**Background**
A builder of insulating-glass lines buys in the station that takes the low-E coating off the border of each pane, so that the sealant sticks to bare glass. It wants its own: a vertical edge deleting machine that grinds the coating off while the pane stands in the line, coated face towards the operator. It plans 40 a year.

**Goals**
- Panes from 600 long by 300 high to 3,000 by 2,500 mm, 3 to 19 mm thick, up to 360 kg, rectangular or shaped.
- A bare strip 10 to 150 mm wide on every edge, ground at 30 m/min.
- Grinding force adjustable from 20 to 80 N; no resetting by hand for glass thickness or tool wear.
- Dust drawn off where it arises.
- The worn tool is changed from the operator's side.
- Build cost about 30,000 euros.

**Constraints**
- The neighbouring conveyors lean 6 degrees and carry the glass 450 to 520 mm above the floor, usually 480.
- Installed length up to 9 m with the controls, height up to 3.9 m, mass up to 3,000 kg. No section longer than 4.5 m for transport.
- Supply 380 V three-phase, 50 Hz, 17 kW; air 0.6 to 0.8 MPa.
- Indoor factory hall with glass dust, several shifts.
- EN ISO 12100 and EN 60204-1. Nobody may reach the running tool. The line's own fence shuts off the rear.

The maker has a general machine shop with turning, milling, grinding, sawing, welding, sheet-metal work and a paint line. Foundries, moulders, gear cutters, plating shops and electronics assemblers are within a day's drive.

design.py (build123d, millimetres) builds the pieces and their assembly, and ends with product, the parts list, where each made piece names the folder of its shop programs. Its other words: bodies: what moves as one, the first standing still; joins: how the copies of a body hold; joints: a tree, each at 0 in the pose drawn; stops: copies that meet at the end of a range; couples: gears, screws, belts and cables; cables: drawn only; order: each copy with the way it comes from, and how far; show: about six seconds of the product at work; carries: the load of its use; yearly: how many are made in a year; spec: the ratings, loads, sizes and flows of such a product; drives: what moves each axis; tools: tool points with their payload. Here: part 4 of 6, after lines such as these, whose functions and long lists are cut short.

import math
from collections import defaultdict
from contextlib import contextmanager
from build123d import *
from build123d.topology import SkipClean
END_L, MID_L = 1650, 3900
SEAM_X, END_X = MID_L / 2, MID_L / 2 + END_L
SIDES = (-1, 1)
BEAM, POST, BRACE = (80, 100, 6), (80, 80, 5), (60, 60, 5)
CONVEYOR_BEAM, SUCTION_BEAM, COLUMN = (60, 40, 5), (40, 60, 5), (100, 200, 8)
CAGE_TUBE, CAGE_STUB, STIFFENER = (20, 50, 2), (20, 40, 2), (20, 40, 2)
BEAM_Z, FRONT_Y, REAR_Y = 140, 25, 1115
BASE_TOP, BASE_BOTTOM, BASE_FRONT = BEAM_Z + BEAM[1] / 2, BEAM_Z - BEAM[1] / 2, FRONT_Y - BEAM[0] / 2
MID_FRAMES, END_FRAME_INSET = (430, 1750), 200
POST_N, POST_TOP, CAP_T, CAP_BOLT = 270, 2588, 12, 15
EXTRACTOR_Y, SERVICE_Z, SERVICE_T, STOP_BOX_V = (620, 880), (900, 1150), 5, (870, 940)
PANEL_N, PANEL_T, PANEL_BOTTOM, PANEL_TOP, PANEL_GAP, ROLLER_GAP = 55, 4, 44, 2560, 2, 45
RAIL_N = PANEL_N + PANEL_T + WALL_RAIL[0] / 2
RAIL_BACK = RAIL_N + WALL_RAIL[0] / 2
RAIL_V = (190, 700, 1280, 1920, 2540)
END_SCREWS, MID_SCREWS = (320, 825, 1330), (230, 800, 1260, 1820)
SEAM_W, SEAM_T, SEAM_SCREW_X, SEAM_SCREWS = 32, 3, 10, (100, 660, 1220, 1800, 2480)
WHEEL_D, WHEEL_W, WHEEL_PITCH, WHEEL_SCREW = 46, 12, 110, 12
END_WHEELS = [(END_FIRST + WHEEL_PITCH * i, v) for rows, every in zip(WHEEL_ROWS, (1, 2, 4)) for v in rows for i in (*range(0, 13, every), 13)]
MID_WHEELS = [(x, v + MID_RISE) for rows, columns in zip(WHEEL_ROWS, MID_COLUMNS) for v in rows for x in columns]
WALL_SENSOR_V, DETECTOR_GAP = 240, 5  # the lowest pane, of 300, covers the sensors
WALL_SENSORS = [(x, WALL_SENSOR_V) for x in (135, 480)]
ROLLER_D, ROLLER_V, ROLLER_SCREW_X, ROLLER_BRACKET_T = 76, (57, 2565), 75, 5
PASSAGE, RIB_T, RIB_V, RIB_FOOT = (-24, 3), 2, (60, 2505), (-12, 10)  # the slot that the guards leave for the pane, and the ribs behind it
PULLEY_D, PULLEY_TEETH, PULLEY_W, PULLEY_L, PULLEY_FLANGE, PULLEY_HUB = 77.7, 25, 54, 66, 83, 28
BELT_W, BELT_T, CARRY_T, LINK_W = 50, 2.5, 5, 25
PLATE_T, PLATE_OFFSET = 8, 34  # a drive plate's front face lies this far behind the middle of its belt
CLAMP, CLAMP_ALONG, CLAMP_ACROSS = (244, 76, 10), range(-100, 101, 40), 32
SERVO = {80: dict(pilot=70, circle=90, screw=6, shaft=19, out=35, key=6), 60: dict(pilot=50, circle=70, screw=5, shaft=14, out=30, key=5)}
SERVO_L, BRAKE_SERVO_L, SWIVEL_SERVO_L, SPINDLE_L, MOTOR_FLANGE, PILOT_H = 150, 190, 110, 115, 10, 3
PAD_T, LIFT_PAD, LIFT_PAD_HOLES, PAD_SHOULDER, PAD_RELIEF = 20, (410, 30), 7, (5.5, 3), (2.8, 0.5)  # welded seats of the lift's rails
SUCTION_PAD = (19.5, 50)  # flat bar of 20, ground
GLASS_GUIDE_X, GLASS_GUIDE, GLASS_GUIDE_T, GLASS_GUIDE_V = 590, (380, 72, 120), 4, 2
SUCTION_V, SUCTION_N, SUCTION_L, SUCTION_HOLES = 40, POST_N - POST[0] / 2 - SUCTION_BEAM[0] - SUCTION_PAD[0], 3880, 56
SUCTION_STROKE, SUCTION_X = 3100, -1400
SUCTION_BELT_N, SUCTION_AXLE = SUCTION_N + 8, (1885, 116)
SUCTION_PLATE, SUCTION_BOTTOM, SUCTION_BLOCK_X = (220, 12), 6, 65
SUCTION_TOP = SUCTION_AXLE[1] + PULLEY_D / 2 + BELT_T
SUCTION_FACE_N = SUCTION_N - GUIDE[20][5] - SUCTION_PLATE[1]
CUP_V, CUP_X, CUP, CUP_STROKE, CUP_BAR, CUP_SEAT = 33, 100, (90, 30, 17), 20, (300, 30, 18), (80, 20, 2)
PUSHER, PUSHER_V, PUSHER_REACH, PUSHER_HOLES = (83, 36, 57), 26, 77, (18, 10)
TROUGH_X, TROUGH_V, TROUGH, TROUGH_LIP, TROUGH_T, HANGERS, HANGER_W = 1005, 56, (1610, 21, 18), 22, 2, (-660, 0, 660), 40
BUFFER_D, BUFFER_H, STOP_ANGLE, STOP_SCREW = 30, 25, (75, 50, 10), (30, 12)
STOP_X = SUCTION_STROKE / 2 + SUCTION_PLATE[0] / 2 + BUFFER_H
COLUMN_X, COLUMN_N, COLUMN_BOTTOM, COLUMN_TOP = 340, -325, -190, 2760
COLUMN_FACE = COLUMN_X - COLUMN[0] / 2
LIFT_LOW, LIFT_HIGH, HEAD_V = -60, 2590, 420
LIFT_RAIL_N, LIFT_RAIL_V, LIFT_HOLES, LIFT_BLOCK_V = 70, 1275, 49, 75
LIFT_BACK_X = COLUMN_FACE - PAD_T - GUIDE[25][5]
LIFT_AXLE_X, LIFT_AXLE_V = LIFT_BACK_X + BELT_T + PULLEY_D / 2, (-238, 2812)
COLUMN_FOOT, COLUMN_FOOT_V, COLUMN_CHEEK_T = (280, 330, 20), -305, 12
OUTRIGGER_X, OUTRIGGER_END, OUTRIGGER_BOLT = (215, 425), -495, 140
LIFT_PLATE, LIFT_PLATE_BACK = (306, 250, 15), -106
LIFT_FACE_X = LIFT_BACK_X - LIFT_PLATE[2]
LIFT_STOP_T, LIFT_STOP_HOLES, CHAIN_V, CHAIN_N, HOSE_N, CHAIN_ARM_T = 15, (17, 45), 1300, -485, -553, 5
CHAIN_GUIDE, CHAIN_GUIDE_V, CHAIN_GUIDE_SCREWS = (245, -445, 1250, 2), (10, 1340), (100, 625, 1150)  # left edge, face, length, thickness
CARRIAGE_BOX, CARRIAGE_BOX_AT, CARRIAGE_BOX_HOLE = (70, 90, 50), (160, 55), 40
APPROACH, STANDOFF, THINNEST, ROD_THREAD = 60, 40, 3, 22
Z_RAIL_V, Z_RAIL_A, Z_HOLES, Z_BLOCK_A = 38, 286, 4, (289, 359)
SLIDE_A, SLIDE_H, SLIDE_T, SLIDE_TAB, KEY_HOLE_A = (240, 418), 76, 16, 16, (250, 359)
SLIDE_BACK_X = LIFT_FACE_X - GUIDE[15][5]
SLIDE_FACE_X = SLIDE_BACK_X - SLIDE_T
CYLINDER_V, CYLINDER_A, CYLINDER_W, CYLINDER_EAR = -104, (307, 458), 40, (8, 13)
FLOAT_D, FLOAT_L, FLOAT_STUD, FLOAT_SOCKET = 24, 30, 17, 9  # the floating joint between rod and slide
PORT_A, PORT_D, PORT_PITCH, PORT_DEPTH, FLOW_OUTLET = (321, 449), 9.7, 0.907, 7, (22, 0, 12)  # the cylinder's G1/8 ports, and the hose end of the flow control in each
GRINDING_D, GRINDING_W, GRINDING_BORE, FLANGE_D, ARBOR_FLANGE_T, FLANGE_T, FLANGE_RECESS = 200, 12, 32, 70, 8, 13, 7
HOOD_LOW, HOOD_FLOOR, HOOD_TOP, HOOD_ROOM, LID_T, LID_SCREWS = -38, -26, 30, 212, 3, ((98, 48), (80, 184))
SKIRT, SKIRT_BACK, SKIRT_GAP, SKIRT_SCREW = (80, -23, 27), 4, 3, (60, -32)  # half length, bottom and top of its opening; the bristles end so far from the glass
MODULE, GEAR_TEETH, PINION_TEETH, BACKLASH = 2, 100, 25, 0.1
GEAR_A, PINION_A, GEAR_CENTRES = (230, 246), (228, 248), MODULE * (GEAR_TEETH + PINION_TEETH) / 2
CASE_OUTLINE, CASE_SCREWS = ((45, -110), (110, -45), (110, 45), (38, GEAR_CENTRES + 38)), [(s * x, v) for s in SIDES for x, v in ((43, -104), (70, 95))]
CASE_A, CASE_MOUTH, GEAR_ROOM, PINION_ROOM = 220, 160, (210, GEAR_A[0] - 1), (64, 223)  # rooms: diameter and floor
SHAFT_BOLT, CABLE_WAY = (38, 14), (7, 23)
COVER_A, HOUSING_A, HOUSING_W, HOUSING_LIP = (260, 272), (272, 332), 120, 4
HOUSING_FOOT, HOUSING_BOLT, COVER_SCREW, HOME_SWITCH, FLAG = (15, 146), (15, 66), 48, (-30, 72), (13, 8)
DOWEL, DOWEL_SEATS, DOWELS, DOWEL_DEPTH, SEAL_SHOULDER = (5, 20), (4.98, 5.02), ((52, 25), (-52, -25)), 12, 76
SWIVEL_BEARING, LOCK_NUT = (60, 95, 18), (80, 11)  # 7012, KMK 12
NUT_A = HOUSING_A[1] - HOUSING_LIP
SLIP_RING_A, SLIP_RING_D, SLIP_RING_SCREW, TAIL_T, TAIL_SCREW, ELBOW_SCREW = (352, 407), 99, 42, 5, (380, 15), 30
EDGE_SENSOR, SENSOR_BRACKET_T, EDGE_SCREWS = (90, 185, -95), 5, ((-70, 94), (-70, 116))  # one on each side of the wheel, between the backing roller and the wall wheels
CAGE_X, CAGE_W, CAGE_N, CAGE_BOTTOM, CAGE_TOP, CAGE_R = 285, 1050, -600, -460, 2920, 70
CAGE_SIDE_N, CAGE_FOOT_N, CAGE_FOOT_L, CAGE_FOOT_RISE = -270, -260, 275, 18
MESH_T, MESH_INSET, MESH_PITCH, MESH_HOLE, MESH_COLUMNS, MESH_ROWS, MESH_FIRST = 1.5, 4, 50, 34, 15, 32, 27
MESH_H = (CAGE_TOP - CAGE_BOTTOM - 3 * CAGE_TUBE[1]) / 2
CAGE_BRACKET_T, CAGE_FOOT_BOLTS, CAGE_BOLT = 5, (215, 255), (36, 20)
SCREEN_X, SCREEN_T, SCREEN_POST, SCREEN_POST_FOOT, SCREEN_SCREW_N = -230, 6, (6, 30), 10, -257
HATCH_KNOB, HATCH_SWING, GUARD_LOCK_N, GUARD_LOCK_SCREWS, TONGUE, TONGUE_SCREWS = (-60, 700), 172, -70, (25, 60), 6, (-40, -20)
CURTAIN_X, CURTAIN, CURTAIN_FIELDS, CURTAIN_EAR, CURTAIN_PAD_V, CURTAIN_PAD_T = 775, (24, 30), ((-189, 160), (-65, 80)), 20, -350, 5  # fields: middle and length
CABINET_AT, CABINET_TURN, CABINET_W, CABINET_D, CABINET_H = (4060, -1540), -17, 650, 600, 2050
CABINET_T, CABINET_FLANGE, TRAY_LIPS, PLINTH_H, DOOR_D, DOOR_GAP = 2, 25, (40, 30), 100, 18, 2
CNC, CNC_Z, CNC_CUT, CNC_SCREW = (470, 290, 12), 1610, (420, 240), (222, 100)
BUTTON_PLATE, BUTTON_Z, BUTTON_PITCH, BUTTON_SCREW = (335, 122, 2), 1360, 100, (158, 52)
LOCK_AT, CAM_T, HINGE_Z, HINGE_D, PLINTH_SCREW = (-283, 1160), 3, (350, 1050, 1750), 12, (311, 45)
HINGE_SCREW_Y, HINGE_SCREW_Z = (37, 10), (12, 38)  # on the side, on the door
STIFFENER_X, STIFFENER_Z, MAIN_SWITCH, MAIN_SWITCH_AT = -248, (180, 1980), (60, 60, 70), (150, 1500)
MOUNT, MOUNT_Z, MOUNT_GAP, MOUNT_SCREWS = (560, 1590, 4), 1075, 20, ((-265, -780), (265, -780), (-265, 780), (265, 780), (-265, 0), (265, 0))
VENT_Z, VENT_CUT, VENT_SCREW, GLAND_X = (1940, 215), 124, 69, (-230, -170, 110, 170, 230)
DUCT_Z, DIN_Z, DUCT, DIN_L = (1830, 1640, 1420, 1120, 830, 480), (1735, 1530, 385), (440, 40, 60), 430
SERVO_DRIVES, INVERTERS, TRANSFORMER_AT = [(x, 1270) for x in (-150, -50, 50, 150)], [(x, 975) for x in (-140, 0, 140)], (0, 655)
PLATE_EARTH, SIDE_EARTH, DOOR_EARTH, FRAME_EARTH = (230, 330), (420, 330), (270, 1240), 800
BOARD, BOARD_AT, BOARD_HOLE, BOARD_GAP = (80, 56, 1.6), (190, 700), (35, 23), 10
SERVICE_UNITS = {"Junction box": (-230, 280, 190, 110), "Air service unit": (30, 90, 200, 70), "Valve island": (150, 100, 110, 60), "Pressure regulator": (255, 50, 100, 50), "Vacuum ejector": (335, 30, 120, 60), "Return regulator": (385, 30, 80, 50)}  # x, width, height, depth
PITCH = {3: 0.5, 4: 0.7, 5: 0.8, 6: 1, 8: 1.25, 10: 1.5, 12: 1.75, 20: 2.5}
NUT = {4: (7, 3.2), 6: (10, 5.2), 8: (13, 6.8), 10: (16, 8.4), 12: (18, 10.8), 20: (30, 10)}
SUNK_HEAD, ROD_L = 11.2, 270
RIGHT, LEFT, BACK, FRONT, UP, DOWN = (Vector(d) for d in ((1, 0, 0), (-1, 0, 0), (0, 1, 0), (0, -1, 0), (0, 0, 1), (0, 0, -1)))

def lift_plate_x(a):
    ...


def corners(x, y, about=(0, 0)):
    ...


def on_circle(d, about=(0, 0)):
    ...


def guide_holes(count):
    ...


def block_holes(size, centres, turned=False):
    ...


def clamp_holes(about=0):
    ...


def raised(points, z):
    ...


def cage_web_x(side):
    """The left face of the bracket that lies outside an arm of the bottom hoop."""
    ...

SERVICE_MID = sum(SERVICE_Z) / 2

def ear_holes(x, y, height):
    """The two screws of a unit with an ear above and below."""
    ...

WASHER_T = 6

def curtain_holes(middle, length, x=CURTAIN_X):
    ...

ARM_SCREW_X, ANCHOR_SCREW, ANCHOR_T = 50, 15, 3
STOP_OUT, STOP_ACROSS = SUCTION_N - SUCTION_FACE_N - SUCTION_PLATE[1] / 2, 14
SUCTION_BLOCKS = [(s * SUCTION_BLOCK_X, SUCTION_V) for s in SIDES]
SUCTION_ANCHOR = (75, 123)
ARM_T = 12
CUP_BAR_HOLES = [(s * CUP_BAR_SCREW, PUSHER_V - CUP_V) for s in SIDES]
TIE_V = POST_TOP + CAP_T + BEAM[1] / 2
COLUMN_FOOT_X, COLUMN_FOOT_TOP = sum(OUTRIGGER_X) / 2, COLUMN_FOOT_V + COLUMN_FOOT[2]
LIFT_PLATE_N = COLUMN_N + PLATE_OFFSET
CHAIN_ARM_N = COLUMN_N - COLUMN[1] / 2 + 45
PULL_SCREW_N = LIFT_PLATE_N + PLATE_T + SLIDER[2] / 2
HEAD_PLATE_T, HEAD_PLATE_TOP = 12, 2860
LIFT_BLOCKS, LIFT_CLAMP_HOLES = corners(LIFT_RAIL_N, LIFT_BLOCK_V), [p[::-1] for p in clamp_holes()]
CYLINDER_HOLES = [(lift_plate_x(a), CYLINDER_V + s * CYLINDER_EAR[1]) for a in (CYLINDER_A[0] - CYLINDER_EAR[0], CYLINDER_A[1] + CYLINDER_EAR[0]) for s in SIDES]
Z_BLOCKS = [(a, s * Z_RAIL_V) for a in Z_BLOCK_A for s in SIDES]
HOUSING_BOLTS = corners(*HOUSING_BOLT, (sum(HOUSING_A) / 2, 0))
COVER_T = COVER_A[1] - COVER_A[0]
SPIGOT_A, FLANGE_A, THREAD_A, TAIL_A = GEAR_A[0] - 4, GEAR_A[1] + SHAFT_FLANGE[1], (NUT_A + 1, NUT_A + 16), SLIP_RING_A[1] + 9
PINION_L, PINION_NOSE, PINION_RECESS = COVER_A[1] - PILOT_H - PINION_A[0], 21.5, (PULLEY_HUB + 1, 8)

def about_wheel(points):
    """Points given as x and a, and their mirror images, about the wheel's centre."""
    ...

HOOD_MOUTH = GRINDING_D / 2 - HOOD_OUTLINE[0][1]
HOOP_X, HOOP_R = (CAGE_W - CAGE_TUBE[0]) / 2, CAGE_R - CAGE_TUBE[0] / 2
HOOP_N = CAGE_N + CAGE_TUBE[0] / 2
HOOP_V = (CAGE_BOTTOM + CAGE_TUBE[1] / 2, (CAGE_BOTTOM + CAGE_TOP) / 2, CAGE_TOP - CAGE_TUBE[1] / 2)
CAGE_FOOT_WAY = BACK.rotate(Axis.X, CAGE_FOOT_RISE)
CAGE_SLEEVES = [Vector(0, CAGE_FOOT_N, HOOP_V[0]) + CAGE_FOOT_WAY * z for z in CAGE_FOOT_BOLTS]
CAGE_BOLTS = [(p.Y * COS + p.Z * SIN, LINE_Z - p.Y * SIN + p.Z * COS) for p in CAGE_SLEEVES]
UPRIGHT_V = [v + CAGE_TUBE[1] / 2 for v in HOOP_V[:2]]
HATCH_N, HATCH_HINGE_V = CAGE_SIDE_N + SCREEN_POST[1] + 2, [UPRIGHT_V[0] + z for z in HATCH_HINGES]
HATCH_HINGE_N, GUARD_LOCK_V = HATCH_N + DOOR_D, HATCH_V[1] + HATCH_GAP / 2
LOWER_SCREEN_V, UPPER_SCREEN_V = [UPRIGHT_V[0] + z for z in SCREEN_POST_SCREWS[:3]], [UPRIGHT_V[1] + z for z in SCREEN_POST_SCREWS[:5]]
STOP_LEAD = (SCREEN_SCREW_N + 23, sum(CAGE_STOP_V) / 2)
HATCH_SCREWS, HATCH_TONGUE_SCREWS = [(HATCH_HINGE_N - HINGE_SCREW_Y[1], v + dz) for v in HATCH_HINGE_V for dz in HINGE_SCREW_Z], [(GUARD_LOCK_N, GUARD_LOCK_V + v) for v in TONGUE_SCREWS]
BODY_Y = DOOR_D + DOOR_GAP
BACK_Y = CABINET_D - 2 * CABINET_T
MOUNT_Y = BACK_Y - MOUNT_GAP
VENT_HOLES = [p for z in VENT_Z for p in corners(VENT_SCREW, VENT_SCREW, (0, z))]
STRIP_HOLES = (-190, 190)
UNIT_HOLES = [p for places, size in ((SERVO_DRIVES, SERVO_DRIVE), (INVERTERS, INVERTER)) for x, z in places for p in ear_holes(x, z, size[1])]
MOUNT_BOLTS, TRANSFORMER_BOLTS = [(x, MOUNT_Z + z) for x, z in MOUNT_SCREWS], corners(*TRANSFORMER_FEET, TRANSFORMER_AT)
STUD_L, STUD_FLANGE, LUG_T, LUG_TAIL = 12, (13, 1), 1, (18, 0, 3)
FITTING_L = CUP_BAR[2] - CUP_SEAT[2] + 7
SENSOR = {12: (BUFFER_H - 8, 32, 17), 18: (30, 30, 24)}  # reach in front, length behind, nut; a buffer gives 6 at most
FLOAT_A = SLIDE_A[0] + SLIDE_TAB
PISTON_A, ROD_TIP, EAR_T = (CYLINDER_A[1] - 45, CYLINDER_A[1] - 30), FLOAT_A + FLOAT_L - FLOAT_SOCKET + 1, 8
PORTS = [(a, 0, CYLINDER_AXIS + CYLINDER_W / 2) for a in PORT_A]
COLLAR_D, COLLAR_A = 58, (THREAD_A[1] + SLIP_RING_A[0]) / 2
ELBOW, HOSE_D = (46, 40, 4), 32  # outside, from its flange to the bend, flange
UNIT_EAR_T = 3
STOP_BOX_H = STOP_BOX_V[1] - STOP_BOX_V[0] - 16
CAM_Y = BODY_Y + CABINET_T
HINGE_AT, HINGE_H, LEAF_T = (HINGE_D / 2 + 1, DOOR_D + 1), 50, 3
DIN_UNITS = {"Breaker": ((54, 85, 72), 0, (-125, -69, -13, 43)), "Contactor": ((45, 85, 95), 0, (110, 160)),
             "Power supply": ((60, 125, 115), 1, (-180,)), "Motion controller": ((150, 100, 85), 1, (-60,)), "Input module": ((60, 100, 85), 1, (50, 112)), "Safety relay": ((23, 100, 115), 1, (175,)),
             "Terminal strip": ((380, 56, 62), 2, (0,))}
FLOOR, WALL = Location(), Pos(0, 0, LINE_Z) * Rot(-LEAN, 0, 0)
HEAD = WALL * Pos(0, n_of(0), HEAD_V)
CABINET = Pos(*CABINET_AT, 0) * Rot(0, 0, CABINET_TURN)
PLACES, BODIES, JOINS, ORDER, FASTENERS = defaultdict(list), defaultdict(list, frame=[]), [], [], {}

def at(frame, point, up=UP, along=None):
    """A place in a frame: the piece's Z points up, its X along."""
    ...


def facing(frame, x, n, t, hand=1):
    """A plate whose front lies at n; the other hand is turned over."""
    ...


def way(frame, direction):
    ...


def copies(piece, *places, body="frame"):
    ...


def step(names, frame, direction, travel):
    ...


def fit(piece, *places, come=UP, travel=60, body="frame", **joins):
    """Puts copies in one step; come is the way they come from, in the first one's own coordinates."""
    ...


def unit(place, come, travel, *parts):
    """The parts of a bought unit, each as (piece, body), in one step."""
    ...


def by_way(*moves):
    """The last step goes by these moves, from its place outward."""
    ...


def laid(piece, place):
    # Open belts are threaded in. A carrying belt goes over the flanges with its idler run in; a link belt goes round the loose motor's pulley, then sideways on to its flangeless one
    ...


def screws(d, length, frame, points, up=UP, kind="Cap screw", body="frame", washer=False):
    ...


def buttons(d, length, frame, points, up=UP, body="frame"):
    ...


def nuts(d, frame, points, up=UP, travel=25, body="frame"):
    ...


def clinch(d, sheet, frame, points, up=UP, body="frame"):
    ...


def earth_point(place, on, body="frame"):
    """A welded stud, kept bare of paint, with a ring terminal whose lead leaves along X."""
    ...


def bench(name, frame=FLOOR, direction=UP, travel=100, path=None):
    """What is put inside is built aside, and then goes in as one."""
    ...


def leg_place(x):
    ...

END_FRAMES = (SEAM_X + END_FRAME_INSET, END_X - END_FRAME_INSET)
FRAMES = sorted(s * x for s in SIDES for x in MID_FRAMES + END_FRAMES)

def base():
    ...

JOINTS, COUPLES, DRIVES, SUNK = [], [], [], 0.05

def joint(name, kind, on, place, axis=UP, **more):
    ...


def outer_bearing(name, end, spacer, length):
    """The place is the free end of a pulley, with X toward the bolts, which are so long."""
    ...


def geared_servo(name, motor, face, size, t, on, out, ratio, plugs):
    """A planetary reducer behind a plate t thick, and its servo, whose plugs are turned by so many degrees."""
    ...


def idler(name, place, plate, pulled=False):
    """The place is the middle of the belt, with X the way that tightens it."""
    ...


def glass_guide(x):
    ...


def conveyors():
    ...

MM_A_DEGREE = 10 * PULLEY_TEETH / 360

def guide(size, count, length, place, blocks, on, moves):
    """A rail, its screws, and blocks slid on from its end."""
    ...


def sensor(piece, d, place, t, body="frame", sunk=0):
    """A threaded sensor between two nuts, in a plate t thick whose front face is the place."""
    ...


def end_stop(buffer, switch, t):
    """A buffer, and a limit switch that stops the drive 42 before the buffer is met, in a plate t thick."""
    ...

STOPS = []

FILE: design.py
def suction_axis():
    x, v = SUCTION_AXLE
    plate_n = SUCTION_BELT_N + PLATE_OFFSET
    face = at(WALL, (x, plate_n + PLATE_T, v), BACK)
    with bench("suction axis", WALL, UP, POST_TOP + 100):
        beam = fit("Suction beam", at(WALL, (0, SUCTION_N + SUCTION_PAD[0] + SUCTION_BEAM[0] / 2, SUCTION_V), RIGHT, BACK))
        fit("Suction pad", at(WALL, (0, SUCTION_N + SUCTION_PAD[0], SUCTION_V), RIGHT, FRONT), come=RIGHT, weld=beam)
        fit("Suction drive plate", facing(WALL, x, plate_n, PLATE_T), come=BACK, weld=beam)
        tail = idler("suction idler", at(WALL, (-x, SUCTION_BELT_N, v), BACK, LEFT), fit("Suction idler plate", facing(WALL, -x, plate_n, PLATE_T), come=BACK, weld=beam))
        guide(20, SUCTION_HOLES, 20, at(WALL, (0, SUCTION_N, SUCTION_V), FRONT), [SUCTION_X + x for x, _ in SUCTION_BLOCKS], "frame", "suction")
        buffers = []
        for s in SIDES:
            fit("Stop bracket", place := at(WALL, (s * STOP_X, SUCTION_N, SUCTION_V), FRONT, DOWN * s))
            screws(6, 20, place, [(j * STOP_SCREW[1], STOP_SCREW[0], STOP_ANGLE[2]) for j in SIDES])
            buffers.append(end_stop(*[at(place, (j * STOP_ACROSS, 0, STOP_OUT), FRONT) for j in SIDES], STOP_ANGLE[2]))
        wheel = tail()
        motor = geared_servo("suction", "Servo", face, 80, PLATE_T, "frame", "suction pulley", 20, 0)
        pulley = fit("Pulley", face * Pos(0, 0, -PILOT_H - PULLEY_L), come=DOWN, body="suction pulley")[0]
        outer_bearing("suction pulley", at(WALL, (x, SUCTION_BELT_N - PULLEY_W / 2, v), BACK, DOWN), "Suction spacer", 60)
        loop = laid("Suction belt", at(WALL, (-x, SUCTION_BELT_N, v), FRONT))
        clamp = fit("Belt clamp", at(WALL, (SUCTION_X, SUCTION_BELT_N, SUCTION_TOP - BELT_T - CLAMP[2])), come=FRONT, travel=100, body="suction")
        back = at(WALL, (SUCTION_X, SUCTION_FACE_N + SUCTION_PLATE[1], 0), FRONT)
        front = back * Pos(0, PUSHER_V, SUCTION_PLATE[1])
        with bench("suction carriage", WALL, FRONT):
            carriage = fit("Suction carriage", back, body="suction")
            cylinder = unit(front, UP, 30, ("Cup cylinder", "suction"), ("Cup piston", "cups"))
            screws(5, 20, back, raised(corners(*PUSHER_HOLES, (0, PUSHER_V)), 0), DOWN, body="suction")
            fit("Chain anchor", anchor := back * Pos(*SUCTION_ANCHOR, SUCTION_PLATE[1]), body="suction")
            screws(5, 12, anchor, [(s * ANCHOR_SCREW, 0, ANCHOR_T) for s in SIDES], body="suction")
        screws(5, 16, back, raised(block_holes(20, SUCTION_BLOCKS), SUCTION_PLATE[1]), body="suction")
        fit("Belt arm", arm := at(WALL, (SUCTION_X, 0, SUCTION_TOP)), body="suction")
        screws(6, 25, arm, raised(clamp_holes(SUCTION_BELT_N) + [(s * ARM_SCREW_X, SUCTION_FACE_N + SUCTION_PLATE[1] / 2) for s in SIDES], ARM_T), body="suction")
        fit("Cup bar", bar := front * Pos(0, CUP_V - PUSHER_V, PUSHER_REACH), body="cups")
        screws(5, 18, bar, raised(CUP_BAR_HOLES, CUP_BAR[2] - 8), body="cups")
        fit("Suction cup", *[bar * Pos(s * CUP_X, 0, CUP_BAR[2] - CUP_SEAT[2]) for s in SIDES], travel=12, body="cups")
        fit("Hose fitting", *[at(bar, (s * CUP_X, 0, 0), DOWN) for s in SIDES], travel=FITTING_L + 2, body="cups")
    screws(6, 90, WALL, [(x, POST_N + POST[0] / 2, SUCTION_V) for x in FRAMES[2:6]], BACK, washer=True)
    ends = [s * SUCTION_STROKE / 2 - SUCTION_X for s in SIDES]
    joint("suction", "slide", "frame", back, RIGHT, range=ends)
    joint("cups", "slide", "suction", front, range=[0, CUP_STROKE])
    joint("suction pulley", "hinge", "frame", face)
    STOPS.extend({"joint": "suction", "at": end, "between": [carriage[0], buffer]} for end, buffer in zip(ends, buffers))
    STOPS.extend({"joint": "cups", "at": end, "between": cylinder} for end in (0, CUP_STROKE))
    COUPLES.append({"follows": "suction pulley", "drive": "suction", "ratio": 1 / MM_A_DEGREE, "between": [pulley, clamp[0]], "belt": loop})
    COUPLES.append({"follows": "suction idler", "drive": "suction pulley", "between": [wheel, pulley], "belt": loop})
    DRIVES.extend(({"joint": "suction", "by": motor, "rated": 1500, "peak": 3700, "speed": 625}, {"joint": "cups", "by": cylinder, "rated": 180, "peak": 250, "speed": 100}))


def wall_section(piece, rail, x0, hand, wheels, rods, fixings):
    """Five rails on adjusting rods, and a panel with its wheels; the piece's X runs from x0 toward hand."""
    for v in RAIL_V:
        with bench(f"wall rail {len(PLACES['Adjusting rod']) // 2 + 1}", WALL, path=(FRONT * 110, UP * 200)):
            fit(rail, at(WALL, (x0, RAIL_N, v), RIGHT * hand, BACK))
            fit("Adjusting rod", *[at(WALL, (x0 + hand * x, PANEL_N + PANEL_T + 1 + ROD_L, v), BACK) for x in rods], travel=45)
            for n in (RAIL_BACK, POST_N - POST[0] / 2 - NUT[12][1]):
                nuts(12, WALL, [(x0 + hand * x, n, v) for x in rods], BACK, PANEL_N + ROD_L + 10 - n)
            if rail == "Centre rail" and v == RAIL_V[0]:
                fit("Chain trough", at(WALL, (hand * TROUGH_X, RAIL_BACK, TROUGH_V)), come=BACK, travel=20)
                buttons(5, 8, WALL, [(hand * TROUGH_X + x, RAIL_BACK + TROUGH_T, v) for x in HANGERS], BACK)
    nuts(12, WALL, [(x0 + hand * x, POST_N + POST[0] / 2, v) for x in rods for v in RAIL_V], BACK)
    with bench(f"wall panel {len(PLACES['End panel']) + len(PLACES['Centre panel']) + 1}", WALL, path=(Vector(0, -3, 0), Vector(0, 0, 200), Vector(0, -200, 0))):
        fit(piece, facing(WALL, x0, PANEL_N, PANEL_T, hand))
        forks = copies("Wheel fork", *[at(WALL, (x0 + hand * x, PANEL_N, v), FRONT) for x, v in wheels])
        step(forks + copies("Wall wheel", *[at(WALL, (x0 + hand * x, WHEEL_D / 2, v)) for x, v in wheels]), WALL, FRONT, 20)
        buttons(4, 12, WALL, [(x0 + hand * x + s * WHEEL_SCREW, PANEL_N + PANEL_T, v) for x, v in wheels for s in SIDES], BACK)
    holes = [(x0 + hand * x, PANEL_N, v) for x in fixings for v in RAIL_V]
    buttons(5, 10, WALL, [p for p in holes if p[0] not in STUB_X], FRONT)


STUB_X = [CAGE_X + s * HOOP_X for s in SIDES]


def wall():
    for x0 in (-END_X, SEAM_X):
        wall_section("End panel", "End rail", x0, 1, END_WHEELS, (END_FRAME_INSET, END_L - END_FRAME_INSET), END_SCREWS)
    for s in SIDES:
        wall_section("Centre panel", "Centre rail", 0, s, MID_WHEELS, MID_FRAMES, MID_SCREWS)
        fit("Seam strip", facing(WALL, s * SEAM_X, PANEL_N - SEAM_T, SEAM_T, s), come=UP * s, travel=20)
        buttons(4, 8, WALL, [(s * (SEAM_X - SEAM_SCREW_X), PANEL_N - SEAM_T, v) for v in SEAM_SCREWS], FRONT)
        for piece, (x, v), sunk in zip(("Photoelectric switch", "Coating detector"), WALL_SENSORS, (0, SENSOR[18][0] + DETECTOR_GAP - PANEL_N)):
            sensor(piece, 18, at(WALL, (s * x, PANEL_N, v), FRONT), PANEL_T, sunk=sunk)
    fit("Gap rib", *[WALL * Pos(x, 0, 0) for x in STUB_X], come=FRONT)
    buttons(5, 12, WALL, [(x, PANEL_N - RIB_T, v) for x in STUB_X for v in RAIL_V[:-1]], FRONT)
    back = RAIL_BACK + ROLLER_BRACKET_T
    fit("Roller bracket", at(WALL, (0, 0, ROLLER_V[0])), travel=PANEL_TOP)
    screws(5, 10, WALL, [(s * ROLLER_SCREW_X, back, RAIL_V[0]) for s in SIDES], BACK)
    unit(roller := at(WALL, (0, ROLLER_D / 2, 0)), UP, 2600, ("Roller axle", "frame"), ("Backing roller", "backing roller"))
    fit("Roller bracket", at(WALL, (0, 0, ROLLER_V[1]), DOWN, LEFT), come=DOWN, travel=200)
    screws(5, 10, WALL, [(s * ROLLER_SCREW_X, back, RAIL_V[-1]) for s in SIDES], BACK)
    joint("backing roller", "hinge", "frame", roller * Pos(0, 0, ROLLER_V[0]))
    for s in SIDES:
        glass_guide(s * GLASS_GUIDE_X)


def column():
    front, rear = (COLUMN_N + s * COLUMN[1] / 2 for s in SIDES)
    face = at(WALL, (LIFT_AXLE_X, LIFT_PLATE_N + PLATE_T, LIFT_AXLE_V[1]), BACK)
    stop_x, reach = LIFT_BACK_X - LIFT_PLATE[2] / 2, LIFT_PLATE[1] / 2 + BUFFER_H
    with bench("column", WALL, UP, 300):
        foot = fit("Column foot", base_plate := at(WALL, (COLUMN_FOOT_X, COLUMN_N, COLUMN_FOOT_V)))
        plate = fit("Lift idler plate", facing(WALL, 0, LIFT_PLATE_N, PLATE_T), come=BACK, weld=foot)
        box = fit("Column", at(WALL, (COLUMN_X, COLUMN_N, 0)), weld=plate)
        for s in SIDES:
            fit("Lift pad", *[at(WALL, (COLUMN_FACE, COLUMN_N + s * LIFT_RAIL_N, LIFT_RAIL_V + v), UP * s, LEFT) for v in guide_holes(LIFT_HOLES)[LIFT_PAD_HOLES // 2 :: LIFT_PAD_HOLES]], come=RIGHT, weld=box)
        cheek = fit("Column cheek", facing(WALL, 0, front - COLUMN_CHEEK_T, COLUMN_CHEEK_T), weld=foot + box)
        fit("Column cheek", facing(WALL, 0, rear, COLUMN_CHEEK_T), come=DOWN, weld=foot + box)
        fit("Column head", facing(WALL, 0, LIFT_PLATE_N + PLATE_T, HEAD_PLATE_T), come=BACK, weld=box)
        fit("Column tie", tie := at(WALL, (MID_FRAMES[0], 0, TIE_V), BACK, LEFT), come=LEFT, weld=box)
        fit("Tie sleeve", *[at(tie, (0, -BEAM[1] / 2, POST_N + s * CAP_BOLT), BACK) for s in SIDES], travel=BEAM[1] + 2, weld=["Column tie-1"])
        lugs = at(WALL, (stop_x, front - COLUMN_CHEEK_T, LIFT_LOW - reach), DOWN), at(WALL, (stop_x, front, LIFT_HIGH + reach + LIFT_STOP_T), DOWN)
        for lug, on in zip(lugs, (cheek, box)):
            fit("Lift stop", lug, come=BACK, weld=on)
        for n, out in ((front, DOWN), (POST_N + POST[0] / 2 + 20, UP)):
            fit("Tube plug", at(tie, (0, 0, n), out), travel=20, press=["Column tie-1"])
        wheel = idler("lift idler", at(WALL, (LIFT_AXLE_X, COLUMN_N, LIFT_AXLE_V[0]), BACK, DOWN), plate, pulled=True)()
        screws(8, 40, WALL, [(LIFT_AXLE_X, PULL_SCREW_N, COLUMN_FOOT_V)], DOWN)
        for s in SIDES:
            guide(25, LIFT_HOLES, 25, at(WALL, (COLUMN_FACE - PAD_T, COLUMN_N + s * LIFT_RAIL_N, LIFT_RAIL_V), LEFT, UP), [HEAD_V - LIFT_RAIL_V + j * LIFT_BLOCK_V for j in SIDES], "frame", "lift")
        buffers = [end_stop(*[at(lug, (0, y, z), up) for y in LIFT_STOP_HOLES], LIFT_STOP_T) for lug, z, up in zip(lugs, (0, LIFT_STOP_T), (DOWN, UP))]
        with bench("lift drive", WALL, UP, 150):
            fit("Lift drive plate", facing(WALL, 0, LIFT_PLATE_N, PLATE_T))
            motor = geared_servo("lift", "Brake servo", face, 80, PLATE_T, "frame", "lift pulley", 20, -90)
            pulley = fit("Pulley", face * Pos(0, 0, -PILOT_H - PULLEY_L), come=DOWN, body="lift pulley")[0]
        outer_bearing("lift pulley", at(WALL, (LIFT_AXLE_X, COLUMN_N - PULLEY_W / 2, LIFT_AXLE_V[1]), BACK), "Lift spacer", 110)
        loop = laid("Lift belt", at(WALL, (LIFT_AXLE_X, COLUMN_N, LIFT_AXLE_V[0]), FRONT, UP))
        fit("Chain arm", arm := at(WALL, (COLUMN_FACE + COLUMN[0], CHAIN_ARM_N, CHAIN_V), RIGHT, FRONT))
        screws(5, 12, arm, [(s * ANCHOR_SCREW, 0, CHAIN_ARM_T) for s in SIDES])
        fit("Chain guide", *[WALL * Pos(0, 0, v) for v in CHAIN_GUIDE_V], come=FRONT, travel=90)
        buttons(5, 10, WALL, [(COLUMN_FACE + COLUMN[0] + CHAIN_GUIDE[3], CHAIN_ARM_N, v + z) for v in CHAIN_GUIDE_V for z in CHAIN_GUIDE_SCREWS], RIGHT)
    holes = corners(OUTRIGGER_X[1] - COLUMN_FOOT_X, OUTRIGGER_BOLT)
    screws(12, 120, base_plate, raised(holes, -POST[1]), DOWN, "Hex bolt")
    nuts(12, base_plate, raised(holes, COLUMN_FOOT[2]), travel=22)
    screws(10, 120, tie, [(0, BEAM[1] / 2, POST_N + s * CAP_BOLT) for s in SIDES], BACK, washer=True)
    clamp = fit("Belt clamp", at(WALL, (LIFT_BACK_X + BELT_T + CLAMP[2], COLUMN_N, HEAD_V), LEFT, UP), body="lift")
    by_way(way(WALL, UP * 260), way(WALL, FRONT * 160))
    carriage = fit("Lift plate", back := at(WALL, (LIFT_BACK_X, COLUMN_N, HEAD_V), LEFT, FRONT), body="lift")
    screws(6, 16, back, raised(block_holes(25, LIFT_BLOCKS, turned=True), LIFT_PLATE[2] - 6.5), body="lift")
    screws(6, 20, back, raised(LIFT_CLAMP_HOLES, LIFT_PLATE[2] - 6.5), body="lift")
    ends = [LIFT_LOW - HEAD_V, LIFT_HIGH - HEAD_V]
    joint("lift", "slide", "frame", back, BACK, range=ends)
    joint("lift pulley", "hinge", "frame", face)
    STOPS.extend({"joint": "lift", "at": end, "between": [carriage[0], buffer]} for end, buffer in zip(ends, buffers))
    COUPLES.append({"follows": "lift pulley", "drive": "lift", "ratio": 1 / MM_A_DEGREE, "between": [pulley, clamp[0]], "belt": loop})
    COUPLES.append({"follows": "lift idler", "drive": "lift pulley", "between": [wheel, pulley], "belt": loop})
    DRIVES.append({"joint": "lift", "by": motor, "rated": 1500, "peak": 3700, "speed": 625, "brake": True})


AXIS = at(HEAD, (0, 0, 0), FRONT)
SPINDLE = HEAD * Pos(0, -GRINDING_D / 2, 0)
SLIDE = at(HEAD, (SLIDE_BACK_X, 0, 0), LEFT, FRONT)
CARRIAGE = at(WALL, (LIFT_FACE_X, COLUMN_N, HEAD_V), LEFT, FRONT)


def slide():
    for s in SIDES:
        guide(15, Z_HOLES, 20, CARRIAGE * Pos(lift_plate_x(Z_RAIL_A), s * Z_RAIL_V, 0), [a - Z_RAIL_A for a in Z_BLOCK_A], "lift", "approach")
    fit("Slide plate", SLIDE, body="approach")
    screws(4, 12, SLIDE, raised(block_holes(15, Z_BLOCKS), SLIDE_T - 8), body="approach")
    fit("Floating joint", at(SLIDE, (FLOAT_A, CYLINDER_V, SLIDE_T / 2), RIGHT), travel=FLOAT_STUD + 2, body="approach")
    with bench("approach cylinder", WALL, FRONT, ROD_THREAD):
        cylinder = unit(feet := CARRIAGE * Pos(lift_plate_x(0), CYLINDER_V, 0), UP, 30, ("Approach cylinder", "lift"), ("Approach piston", "approach"))
        nuts(10, SLIDE, [(FLOAT_A + FLOAT_L + NUT[10][1], CYLINDER_V, SLIDE_T / 2)], LEFT, ROD_THREAD, "approach")
    screws(5, 16, CARRIAGE, raised(CYLINDER_HOLES, EAR_T), body="lift")
    fit("Flow control", *[at(feet, p, UP, outlet) for p, outlet in zip(PORTS, (RIGHT, BACK))], travel=PORT_DEPTH + 2, body="lift")
    fit("Carriage box", box := at(CARRIAGE, (*CARRIAGE_BOX_AT, -LIFT_PLATE[2]), DOWN), body="lift")
    screws(5, 12, box, raised(ear_holes(0, 0, CARRIAGE_BOX[1]), UNIT_EAR_T), body="lift")
    fit("Sensor bracket", at(WALL, (LIFT_FACE_X, COLUMN_N, HEAD_V + EDGE_SENSOR[1]), LEFT, UP), body="lift")
    screws(5, 16, CARRIAGE, raised(EDGE_SCREWS, SENSOR_BRACKET_T), body="lift")
    for s in SIDES:
        sensor("Edge sensor", 18, at(WALL, (s * EDGE_SENSOR[0], EDGE_SENSOR[2], HEAD_V + EDGE_SENSOR[1]), BACK, UP), SENSOR_BRACKET_T, "lift")
    joint("approach", "slide", "lift", SLIDE, LEFT, range=[0, APPROACH])
    STOPS.extend({"joint": "approach", "at": end, "between": cylinder} for end in (0, APPROACH))
    # Up to 0.5 MPa on the piston against a steady 0.2 on the rod's side, which withdraws the wheel with 138 N when the piston is vented.
    # The flow controls set the speed each way. The controller eases the pressure when the spindle passes its rated current.
    DRIVES.append({"joint": "approach", "by": cylinder, "rated": 260, "peak": 260, "speed": 100})


def head():
    slid, turned, spun = ({"body": body} for body in ("approach", "swivel", "spindle"))
    width, motor_face = SWIVEL_BEARING[2], at(SPINDLE, (0, 0, HOOD_LOW), DOWN)
    with bench("head", WALL, LEFT, 300):
        housing = fit("Swivel housing", AXIS * Pos(0, 0, HOUSING_A[0]), **slid)
        rings = [unit(AXIS * Pos(0, 0, NUT_A - width), DOWN, 60, ("Bearing 7012 inner", "swivel"), ("Bearing 7012 outer", "approach"))]
        fit("Bearing spacer", AXIS * Pos(0, 0, HOUSING_A[0] + width), come=DOWN, **slid)
        fit("Inner spacer", AXIS * Pos(0, 0, HOUSING_A[0] + width), come=DOWN, **turned)
        rings.append(unit(AXIS * Pos(0, 0, HOUSING_A[0]), DOWN, 30, ("Bearing 7012 inner", "swivel"), ("Bearing 7012 outer", "approach")))
        fit("Dowel pin", *[AXIS * Pos(x, v, HOUSING_A[0] + DOWEL_DEPTH - DOWEL[1]) for x, v in DOWELS], come=DOWN, travel=DOWEL_DEPTH + 2, press=housing, **slid)
        cover = fit("Swivel cover", AXIS * Pos(0, 0, COVER_A[0]), come=DOWN, **slid)
        screws(6, 25, AXIS, raised(corners(COVER_SCREW, COVER_SCREW), COVER_A[0]), DOWN, **slid)
        sensor("Home switch", 12, at(AXIS, (*HOME_SWITCH, COVER_A[0]), DOWN), COVER_T, "approach", SENSOR[12][0] + GEAR_A[1] + 2 - COVER_A[0])
        fit("Lip seal", AXIS * Pos(0, 0, COVER_A[0]), come=DOWN, travel=15, press=cover, **slid)
        face = AXIS * Pos(0, GEAR_CENTRES, COVER_A[1]) * Rot(0, 0, 90)
        motor = geared_servo("swivel", "Swivel servo", face, 60, COVER_T, "approach", "pinion", 10, -90)
        pinion = fit("Pinion", face * Pos(0, 0, PINION_A[0] - COVER_A[1]), come=DOWN, travel=45, body="pinion")
        fit("End washer", end := face * Pos(0, 0, PINION_A[0] + PINION_RECESS[1] - COVER_A[1] - WASHER_T), come=DOWN, travel=10, body="pinion")
        screws(5, 20, end, [(0, 0, 0)], DOWN, body="pinion")
        with bench("swivel shaft", AXIS, DOWN, 170):
            shaft = fit("Swivel shaft", AXIS, **turned)
            gear = fit("Swivel gear", AXIS * Pos(0, 0, GEAR_A[0]), come=DOWN, travel=30, **turned)
            fit("Gear case", AXIS * Pos(0, 0, CASE_A), come=DOWN, travel=45, **slid)
            fit("Wheel hood", SPINDLE, come=BACK, travel=20, **turned)
            screws(6, 35, AXIS, raised(corners(*SHAFT_BOLT), FLANGE_A), **turned)
        JOINS.extend(pair for inner, outer in rings for pair in ([inner, shaft[0], "press"], [outer, housing[0], "press"]))
        fit("Lock nut", AXIS * Pos(0, 0, NUT_A), travel=95, **turned)
        screws(4, 20, AXIS, raised(CASE_SCREWS, COVER_A[1]), **slid)
        spindle = unit(motor_face, UP, 45, ("Spindle motor", "swivel"), ("Spindle motor rotor", "spindle"))
        screws(6, 20, motor_face, raised(on_circle(SERVO[80]["circle"]), MOTOR_FLANGE), **turned)
        fit("Arbor", SPINDLE, travel=70, **spun)
        fit("Grinding wheel", SPINDLE, travel=40, **spun)
        fit("Wheel flange", SPINDLE * Pos(0, 0, GRINDING_W / 2), travel=30, **spun)
        screws(6, 35, SPINDLE, [(0, 0, GRINDING_W / 2 + FLANGE_T)], **spun)
        fit("Hood lid", SPINDLE * Pos(0, 0, HOOD_TOP), **turned)
        by_way(way(SPINDLE, UP * 6), way(SPINDLE, BACK * 15), way(SPINDLE, UP * 20))
        buttons(4, 10, SPINDLE, raised(about_wheel(LID_SCREWS), HOOD_TOP + LID_T), **turned)
        fit("Brush skirt", SPINDLE, come=BACK, travel=40, **turned)
        buttons(4, 12, SPINDLE, [(s * SKIRT_SCREW[0], HOOD_MOUTH + SKIRT_BACK, SKIRT_SCREW[1]) for s in SIDES], BACK, **turned)
        unit(AXIS, UP, 75, ("Slip ring", "approach"), ("Slip ring rotor", "swivel"))
        screws(4, 10, AXIS, [(-COLLAR_D / 2, 0, COLLAR_A)], LEFT, "Set screw", "swivel")
    screws(6, 30, SLIDE, raised(HOUSING_BOLTS, SLIDE_T + HOUSING_FOOT[0]), **slid)
    fit("Tail bracket", at(HEAD, (SLIDE_FACE_X, 0, 0), LEFT, DOWN), come=BACK, **slid)
    screws(5, 12, SLIDE, [(TAIL_SCREW[0], s * TAIL_SCREW[1], SLIDE_T + TAIL_T) for s in SIDES], **slid)
    tail = AXIS * Pos(0, 0, SLIP_RING_A[1] + TAIL_T)
    screws(4, 10, tail, [(s * SLIP_RING_SCREW, 0, 0) for s in SIDES], **slid)
    fit("Dust elbow", tail, travel=20, **slid)
    screws(4, 8, tail, [(0, s * ELBOW_SCREW, ELBOW[2]) for s in SIDES], **slid)
    joint("swivel", "hinge", "approach", AXIS * Pos(0, 0, HOUSING_A[0]), range=[-180, 180])
    joint("pinion", "hinge", "approach", face)
    joint("spindle", "hinge", "swivel", SPINDLE)
    COUPLES.append({"follows": "pinion", "drive": "swivel", "ratio": -GEAR_TEETH / PINION_TEETH, "between": pinion + gear})
    DRIVES.extend(({"joint": "swivel", "by": motor, "rated": 45, "peak": 120, "speed": 450}, {"joint": "spindle", "by": spindle, "rated": 2.6, "peak": 5, "speed": 16200}))


SERVICE = at(leg_place(0), (BRACE[0] / 2, 0, 0), RIGHT, BACK)


def stop_button(place, screw_length):
    fit("Stop box", place)
    screws(5, screw_length, place, raised(ear_holes(0, 0, STOP_BOX_H), UNIT_EAR_T))
    fit("Stop button", place * Pos(0, 0, 55), travel=25)

def services():
    fit("Dust extractor", at(FLOOR, (-MID_FRAMES[0] / 2, sum(EXTRACTOR_Y) / 2, BASE_TOP)))
    by_way(UP * 20, RIGHT * 150, BACK * 700)
    for x, side in ((-MID_FRAMES[0], LEFT), (0, RIGHT)):
        screws(6, 12, FLOOR, [(x, y, BASE_TOP + 4) for y in EXTRACTOR_Y])
        by_way(UP * 40, side * 150, BACK * 700)
    fit("Service plate", SERVICE)
    screws(5, 10, SERVICE, [(s * MID_FRAMES[0], z, SERVICE_T) for s in SIDES for z in SERVICE_Z])
    for name, (x, _, height, _) in SERVICE_UNITS.items():
        fit(name, SERVICE * Pos(x, SERVICE_MID, SERVICE_T))
        screws(5, 8, SERVICE, raised(ear_holes(x, SERVICE_MID, height), SERVICE_T + UNIT_EAR_T))
    for s in SIDES:
        stop_button(at(WALL, (s * (END_FRAMES[1] + POST[1] / 2), POST_N, sum(STOP_BOX_V) / 2), RIGHT * s, BACK * s), 8)


def screens():
    """The left gap's clear guard, with the operator's stop button and the hatch."""
    inside, swung = at(WALL, (SCREEN_X, 0, 0), RIGHT, BACK), {"body": "hatch"}
    for piece, heights in (("Lower screen", LOWER_SCREEN_V), ("Upper screen", UPPER_SCREEN_V)):
        fit(piece, inside * Pos(0, 0, -SCREEN_T), come=DOWN)
        buttons(5, 12, inside, [(SCREEN_SCREW_N, v, -SCREEN_T) for v in heights], DOWN)
    stop_button(at(inside, (SCREEN_SCREW_N, STOP_LEAD[1], -SCREEN_T), DOWN), 16)
    catch = fit("Guard lock", lock := inside * Pos(GUARD_LOCK_N, GUARD_LOCK_V, 0))
    buttons(5, 12, lock, [(0, y, -SCREEN_T) for y in GUARD_LOCK_SCREWS], DOWN)
    with bench("hatch", inside, DOWN):
        fit("Hatch", inside, **swung)
        tongue = fit("Lock tongue", lock, **swung)
        buttons(4, 10, inside, raised(HATCH_TONGUE_SCREWS, 0), DOWN, **swung)
        fit("Hatch knob", at(inside, (*HATCH_KNOB, 0), DOWN), **swung)
        buttons(6, 16, inside, [(*HATCH_KNOB, SCREEN_T)], **swung)
    for v in HATCH_HINGE_V:
        unit(hinge := at(WALL, (SCREEN_X, HATCH_HINGE_N, v), UP, LEFT), RIGHT, 30, ("Hinge foot", "frame"), ("Hinge leaf", "hatch"))
        for y, s, length, body in zip(HINGE_SCREW_Y, SIDES, (8, 16), ("frame", "hatch")):
            buttons(4, length, hinge, [(LEAF_T, y, s * dz) for dz in HINGE_SCREW_Z], RIGHT, body)
    nuts(4, inside, raised(HATCH_SCREWS, SCREEN_T), travel=10, **swung)
    joint("hatch", "hinge", "frame", hinge * Pos(*HINGE_AT, 0), range=[0, HATCH_SWING], holds_by="hand")
    STOPS.append({"joint": "hatch", "at": 0, "between": tongue + catch})


def light_curtains():
    """The long one stands on the cage, the short one on the right glass guide."""
    for size, (n, length), foot in zip(("Long", "Short"), CURTAIN_FIELDS, (CURTAIN_PAD_V, GLASS_GUIDE_V + GLASS_GUIDE[2])):
        for end, v, up in (("sender", foot, UP), ("receiver", CAGE_TOP, DOWN)):
            fit(f"{size} curtain {end}", place := at(WALL, (CURTAIN_X, n, v), up), travel=40)
            screws(5, 8, place, raised(curtain_holes(0, length, 0), UNIT_EAR_T))


def cage():
    """Welded on a bench, pushed over the column, and bolted at its four rear corners."""
    for s in SIDES:
        fit("Cage bracket", place := at(FLOOR, (cage_web_x(s), 0, 0)), come=FRONT)
        screws(6, 16, place, [(CAGE_BOLT[0], BASE_FRONT - CAGE_BRACKET_T, BEAM_Z + j * CAGE_BOLT[1]) for j in SIDES], FRONT, washer=True)
    frame, half = WALL * Pos(CAGE_X, 0, 0), CAGE_TUBE[1] / 2
    with bench("cage", WALL, FRONT, 700):
        hoops = [fit(piece, frame * Pos(0, 0, v))[0] for piece, v in zip(("Bottom hoop", "Middle hoop", "Top hoop"), HOOP_V)]
        for s in SIDES:
            foot = fit("Cage foot", at(frame, (s * HOOP_X, CAGE_FOOT_N, HOOP_V[0]), CAGE_FOOT_WAY, RIGHT.cross(CAGE_FOOT_WAY)), weld=hoops[:1])
            fit("Hoop sleeve", *[at(frame, p + RIGHT * s * (CAGE_W / 2 - CAGE_TUBE[0]), RIGHT * s) for p in CAGE_SLEEVES], travel=CAGE_TUBE[0] + 2, weld=foot)
        uprights = {}
        for i, v in enumerate(UPRIGHT_V):
            fit("Cage upright", at(frame, (0, HOOP_N, v), UP, BACK), come=LEFT, weld=hoops[i : i + 2])
            for s in SIDES:
                uprights[i, s] = fit("Cage upright", frame * Pos(s * (HOOP_X - MESH_INSET - MESH_T), CAGE_SIDE_N - half, v), come=RIGHT * s, weld=hoops[i : i + 2])
                fit("Cage mesh", at(frame, (s * half, CAGE_N + MESH_INSET, v + MESH_H * (s < 0)), UP * s, RIGHT * s), come=Vector(1, -1, 0).normalized(), weld=hoops[i : i + 2])
            fit("Screen post", WALL * Pos(SCREEN_X, CAGE_SIDE_N, v), come=RIGHT, travel=30, weld=uprights[i, -1])
        fit("Cage stub", *[WALL * Pos(x, PANEL_N - CAGE_STUB[1] / 2, 0) for x in STUB_X], come=DOWN, weld=hoops[2:])
        fit("Cage roof", frame * Pos(0, 0, CAGE_TOP), weld=hoops[2:])
        fit("Curtain pad", WALL * Pos(0, 0, CURTAIN_PAD_V - CURTAIN_PAD_T), weld=uprights[0, 1])
        fit("Receiver pad", WALL * Pos(0, 0, CAGE_TOP), weld=hoops[2:])
        screens()
    screws(5, 50, WALL, [(x, PANEL_N - CAGE_STUB[1], RAIL_V[-1]) for x in STUB_X], FRONT)
    for s in SIDES:
        screws(8, 35, FLOOR, [(CAGE_X + s * (CAGE_W / 2 + CAGE_BRACKET_T), y, z) for y, z in CAGE_BOLTS], RIGHT * s, "Hex bolt")
        nuts(8, FLOOR, [(CAGE_X + s * (CAGE_W / 2 - CAGE_TUBE[0]), y, z) for y, z in CAGE_BOLTS], LEFT * s, 12)
    light_curtains()


MOUNTING = at(CABINET, (0, MOUNT_Y - MOUNT[2], 0), FRONT)
DOOR = at(CABINET, (0, 0, 0), FRONT)
CABINET_BACK = at(CABINET, (0, BACK_Y + CABINET_T, 0), BACK, LEFT)


def switchgear():
    plate = fit("Mounting plate", MOUNTING * Pos(0, 0, -MOUNT[2]))
    clinch(6, plate, MOUNTING, raised(MOUNT_BOLTS, 0))
    clinch(6, plate, MOUNTING, raised([PLATE_EARTH, *TRANSFORMER_BOLTS], -MOUNT[2]), DOWN)
    fit("Earth lug", at(MOUNTING, (*PLATE_EARTH, 0), UP, BACK), travel=10)
    screws(6, 10, MOUNTING, [(*PLATE_EARTH, LUG_T)])
    for z in DUCT_Z:
        fit("Wire duct", MOUNTING * Pos(0, z, 0))
    buttons(4, 6, MOUNTING, [(x, z, 2) for z in DUCT_Z for x in STRIP_HOLES])
    rails = fit("DIN rail", *[MOUNTING * Pos(0, z, 0) for z in DIN_Z])
    buttons(4, 6, MOUNTING, [(x, z, 1) for z in DIN_Z for x in STRIP_HOLES])
    for name, (_, row, places) in DIN_UNITS.items():
        fit(name, *[MOUNTING * Pos(x, DIN_Z[row], 0) for x in places], snap=[rails[row]])
    for name, places in (("Servo drive", SERVO_DRIVES), ("Inverter", INVERTERS), ("Transformer", [TRANSFORMER_AT])):
        fit(name, *[MOUNTING * Pos(x, z, 0) for x, z in places])
    screws(4, 8, MOUNTING, raised(UNIT_HOLES, UNIT_EAR_T))
    screws(6, 16, MOUNTING, raised(TRANSFORMER_BOLTS, 6))
    fit("Board pillar", *[MOUNTING * Pos(x, z, 0) for x, z in corners(*BOARD_HOLE, BOARD_AT)], travel=10)
    fit("Brake board", MOUNTING * Pos(*BOARD_AT, BOARD_GAP))
    screws(3, 6, MOUNTING, raised(corners(*BOARD_HOLE, BOARD_AT), BOARD_GAP + BOARD[2]))


def door():
    swung = {"body": "door"}
    leaf = fit("Door", CABINET, **swung)
    fit("Door stiffener", CABINET * Pos(STIFFENER_X, CABINET_T + STIFFENER[1] / 2, 0), come=BACK, weld=leaf, **swung)
    earth_point(at(DOOR, (*DOOR_EARTH, -CABINET_T), DOWN, FRONT), leaf, **swung)
    clinch(4, leaf, DOOR, raised(corners(*BUTTON_SCREW, (0, BUTTON_Z)), -CABINET_T), DOWN, **swung)
    clinch(4, leaf, CABINET, [(CABINET_W / 2 - CABINET_T, HINGE_SCREW_Y[1], z + dz) for z in HINGE_Z for dz in HINGE_SCREW_Z], LEFT, **swung)
    fit("Door seal", CABINET, come=BACK, glue=leaf, **swung)
    case, mat, front, screen = unit(DOOR * Pos(0, CNC_Z, 0), UP, 80, *[(f"CNC {part}", "door") for part in ("case", "key mat", "front", "screen")])
    JOINS.extend([*pair, "glue"] for pair in ((mat, case), (front, mat), (screen, case)))
    screws(4, 10, DOOR, raised(corners(*CNC_SCREW, (0, CNC_Z)), -CABINET_T), DOWN, **swung)
    fit("Button plate", DOOR * Pos(0, BUTTON_Z, 0), **swung)
    buttons(4, 6, DOOR, raised(corners(*BUTTON_SCREW, (0, BUTTON_Z)), BUTTON_PLATE[2]), **swung)
    for i, piece in ((-1, "Push button"), (0, "Push button"), (1, "Stop button")):
        fit(piece, DOOR * Pos(i * BUTTON_PITCH, BUTTON_Z, BUTTON_PLATE[2]), travel=25, **swung)
        fit("Contact block", at(DOOR, (i * BUTTON_PITCH, BUTTON_Z, 0), DOWN), travel=25, **swung)
    parts = unit(lock := DOOR * Pos(*LOCK_AT, 0), UP, 40, ("Lock body", "door"), ("Lock handle", "latch"))
    fit("Lock ring", at(lock, (0, 0, -CABINET_T), DOWN, BACK), travel=30, **swung)
    fit("Lock cam", lock * Pos(0, 0, -CAM_Y - CAM_T), come=DOWN, travel=10, body="latch")
    fit("Cam washer", washer := at(lock, (0, 0, -CAM_Y - CAM_T), DOWN), travel=5, body="latch")
    buttons(5, 10, washer, [(0, 0, 1.2)], body="latch")
    joint("latch", "hinge", "door", lock, range=[0, 90], holds_by=parts)


def cabinet():
    w = CABINET_W / 2
    with bench("cabinet", CABINET, FRONT, 100):
        back = fit("Cabinet back", CABINET_BACK * Pos(0, 0, -CABINET_T))
        trays = fit("Cabinet tray", *[CABINET * Pos(0, 0, z) for z in (PLINTH_H + TRAY_LIPS[0], CABINET_H)], come=FRONT, weld=back)
        clinch(4, back, CABINET_BACK, raised(VENT_HOLES, -CABINET_T), DOWN)
        hinge_holes = [z - dz for z in HINGE_Z for dz in HINGE_SCREW_Z]
        for s, piece in zip(SIDES, ("Switch side", "Cabinet side")):
            side = fit(piece, at(CABINET, (s * w, 0, CABINET_H * (s < 0)), UP * s, RIGHT * s), come=RIGHT, weld=back + trays)
            clinch(4, side, CABINET, [(s * PLINTH_SCREW[0], BODY_Y + CABINET_T, PLINTH_SCREW[1])], BACK)
        clinch(4, side, CABINET, [(w - CABINET_T, HINGE_SCREW_Y[0], z) for z in hinge_holes], LEFT)
        earth_point(at(CABINET, (w - CABINET_T, *SIDE_EARTH), LEFT, UP), side)
        fit("Plinth spacer", *[at(CABINET, (s * PLINTH_SCREW[0], BODY_Y, PLINTH_SCREW[1]), FRONT) for s in SIDES], travel=20)
        fit("Plinth", CABINET, come=FRONT)
        buttons(4, 20, CABINET, [(s * PLINTH_SCREW[0], 4, PLINTH_SCREW[1]) for s in SIDES], FRONT)
        for piece, z in zip(("Exhaust filter", "Filter fan"), VENT_Z):
            fit(piece, CABINET_BACK * Pos(0, z, 0), travel=70)
            buttons(4, 10, CABINET_BACK, raised(corners(VENT_SCREW, VENT_SCREW, (0, z)), 6))
        fit("Cable gland", *[CABINET_BACK * Pos(x, VENT_Z[1], 0) for x in GLAND_X], travel=15)
        fit("Gland nut", *[at(CABINET_BACK, (x, VENT_Z[1], -CABINET_T), DOWN) for x in GLAND_X], travel=15)
        fit("Plate spacer", *[at(CABINET_BACK, (x, z, -CABINET_T), DOWN) for x, z in MOUNT_BOLTS])
        with bench("switchgear", CABINET, FRONT, 600):
            switchgear()
        screws(6, 30, CABINET_BACK, raised(MOUNT_BOLTS, 0))
        fit("Switch handle", at(CABINET, (-w, *MAIN_SWITCH_AT), LEFT), travel=25)
        fit("Main switch", at(CABINET, (CABINET_T - w, *MAIN_SWITCH_AT), RIGHT), travel=25)
        with bench("door", CABINET, path=(Vector(18, 0, 0), Vector(0, -150, 0))):
            door()
        for z in HINGE_Z:
            unit(hinge := CABINET * Pos(w, 0, z), RIGHT, 30, ("Hinge foot", "frame"), ("Hinge leaf", "door"))
            for y, s, body in zip(HINGE_SCREW_Y, SIDES, ("frame", "door")):
                buttons(4, 8, hinge, [(LEAF_T, y, s * dz) for dz in HINGE_SCREW_Z], RIGHT, body)
    joint("door", "hinge", "frame", hinge * Pos(*HINGE_AT, 0), range=[0, 205], after={"latch": 90}, holds_by="hand")


for stage in (base, conveyors, suction_axis, wall, column, slide, head, services, cage, cabinet):
    stage()


# ---------------------------------------------------------------- what each piece is

S235, DC01, GALVANISED, C45 = "mild steel S235", "steel DC01", "galvanised steel DX51D", "steel C45"
ALU, SHEET_ALU, STAINLESS = "aluminium 6061-T6", "aluminium 5052-H32", "stainless steel 304"
BLUE, NAVY, ORANGE, BEIGE, GREY, SLATE, PALE, BLACK = (f"{c} paint" for c in ("#1247a3", "#0e1630", "#e8691f", "#b5a184", "#8d9095", "#494b63", "#e4e5e1", "#121214"))
MADE = {
    (S235, BLUE): ("Centre beam", "End beam", "Cross member", "Joint plate", "Foot pad", "Post", "Post cap", "Rear leg", "Strut", "Knee", "Conveyor leg", "Drive stand", "Outrigger", "Post sleeve", "Beam sleeve", "Leg sleeve"),
    (DC01, BLUE): ("Fascia", "Fascia cheek"),
    (S235, NAVY): ("End panel", "Centre panel"),
    (DC01, NAVY): ("Gap rib",),
    (S235, GREY): ("End rail", "Centre rail", "Conveyor plate", "Conveyor beam", "Tension lug", "Bridge plate", "Edge lug", "Motor plate", "Suction beam", "Suction pad", "Suction drive plate", "Suction idler plate", "Service plate"),
    (S235, BEIGE): ("Column", "Lift pad", "Column foot", "Column cheek", "Column head", "Column tie", "Lift idler plate", "Lift drive plate", "Lift stop", "Tie sleeve"),
    (DC01, BEIGE): ("Chain guide",),
    (S235, ORANGE): ("Top hoop", "Middle hoop", "Bottom hoop", "Cage upright", "Cage stub", "Cage foot", "Hoop sleeve", "Screen post", "Curtain pad", "Receiver pad"),
    (DC01, ORANGE): ("Cage mesh", "Cage roof"),
    ("PET", "clear"): ("Lower screen", "Upper screen", "Hatch"),
    (S235, BLACK): ("Cage bracket", "Stop bracket"),
    (S235, "zinc steel"): ("Roller bracket", "Tension slider", "End washer", "Chain anchor", "Chain arm", "Sensor bracket", "Tail bracket", "Lock cam", "Lift spacer", "Suction spacer"),
    (GALVANISED, "zinc steel"): ("Cable tray", "Mounting plate", "Chain trough"),
    (STAINLESS, "stainless steel"): ("Guide bracket", "Glass guide", "Button plate"),
    (C45, "blackened steel"): ("Cartridge", "Drive shaft", "Stub shaft", "Swivel shaft", "Bearing spacer", "Inner spacer", "Swivel gear", "Pinion", "Arbor", "Wheel flange"),
    (ALU, "aluminium"): ("Suction carriage", "Belt arm", "Belt clamp", "Cup bar", "Bearing plate", "Lift plate", "Slide plate", "Swivel housing", "Swivel cover", "Gear case", "Wheel hood"),
    (SHEET_ALU, "aluminium"): ("Seam strip", "Hood lid"),
    ("HDPE", "white plastic"): ("Wear strip",),
    (DC01, SLATE): ("Cabinet side", "Switch side", "Cabinet tray", "Cabinet back"),
    (DC01, PALE): ("Door",),
    (S235, PALE): ("Door stiffener",),
    (DC01, BLACK): ("Plinth",),
    ("FR4", "green"): ("Brake board",),
}


def tapped(d, depth, direction, *points, male=False, pitch=None):
    return [{"male": male, "d": d, "pitch": pitch or PITCH[d], "from": list(p), "to": list(Vector(p) + direction * depth)} for p in points]
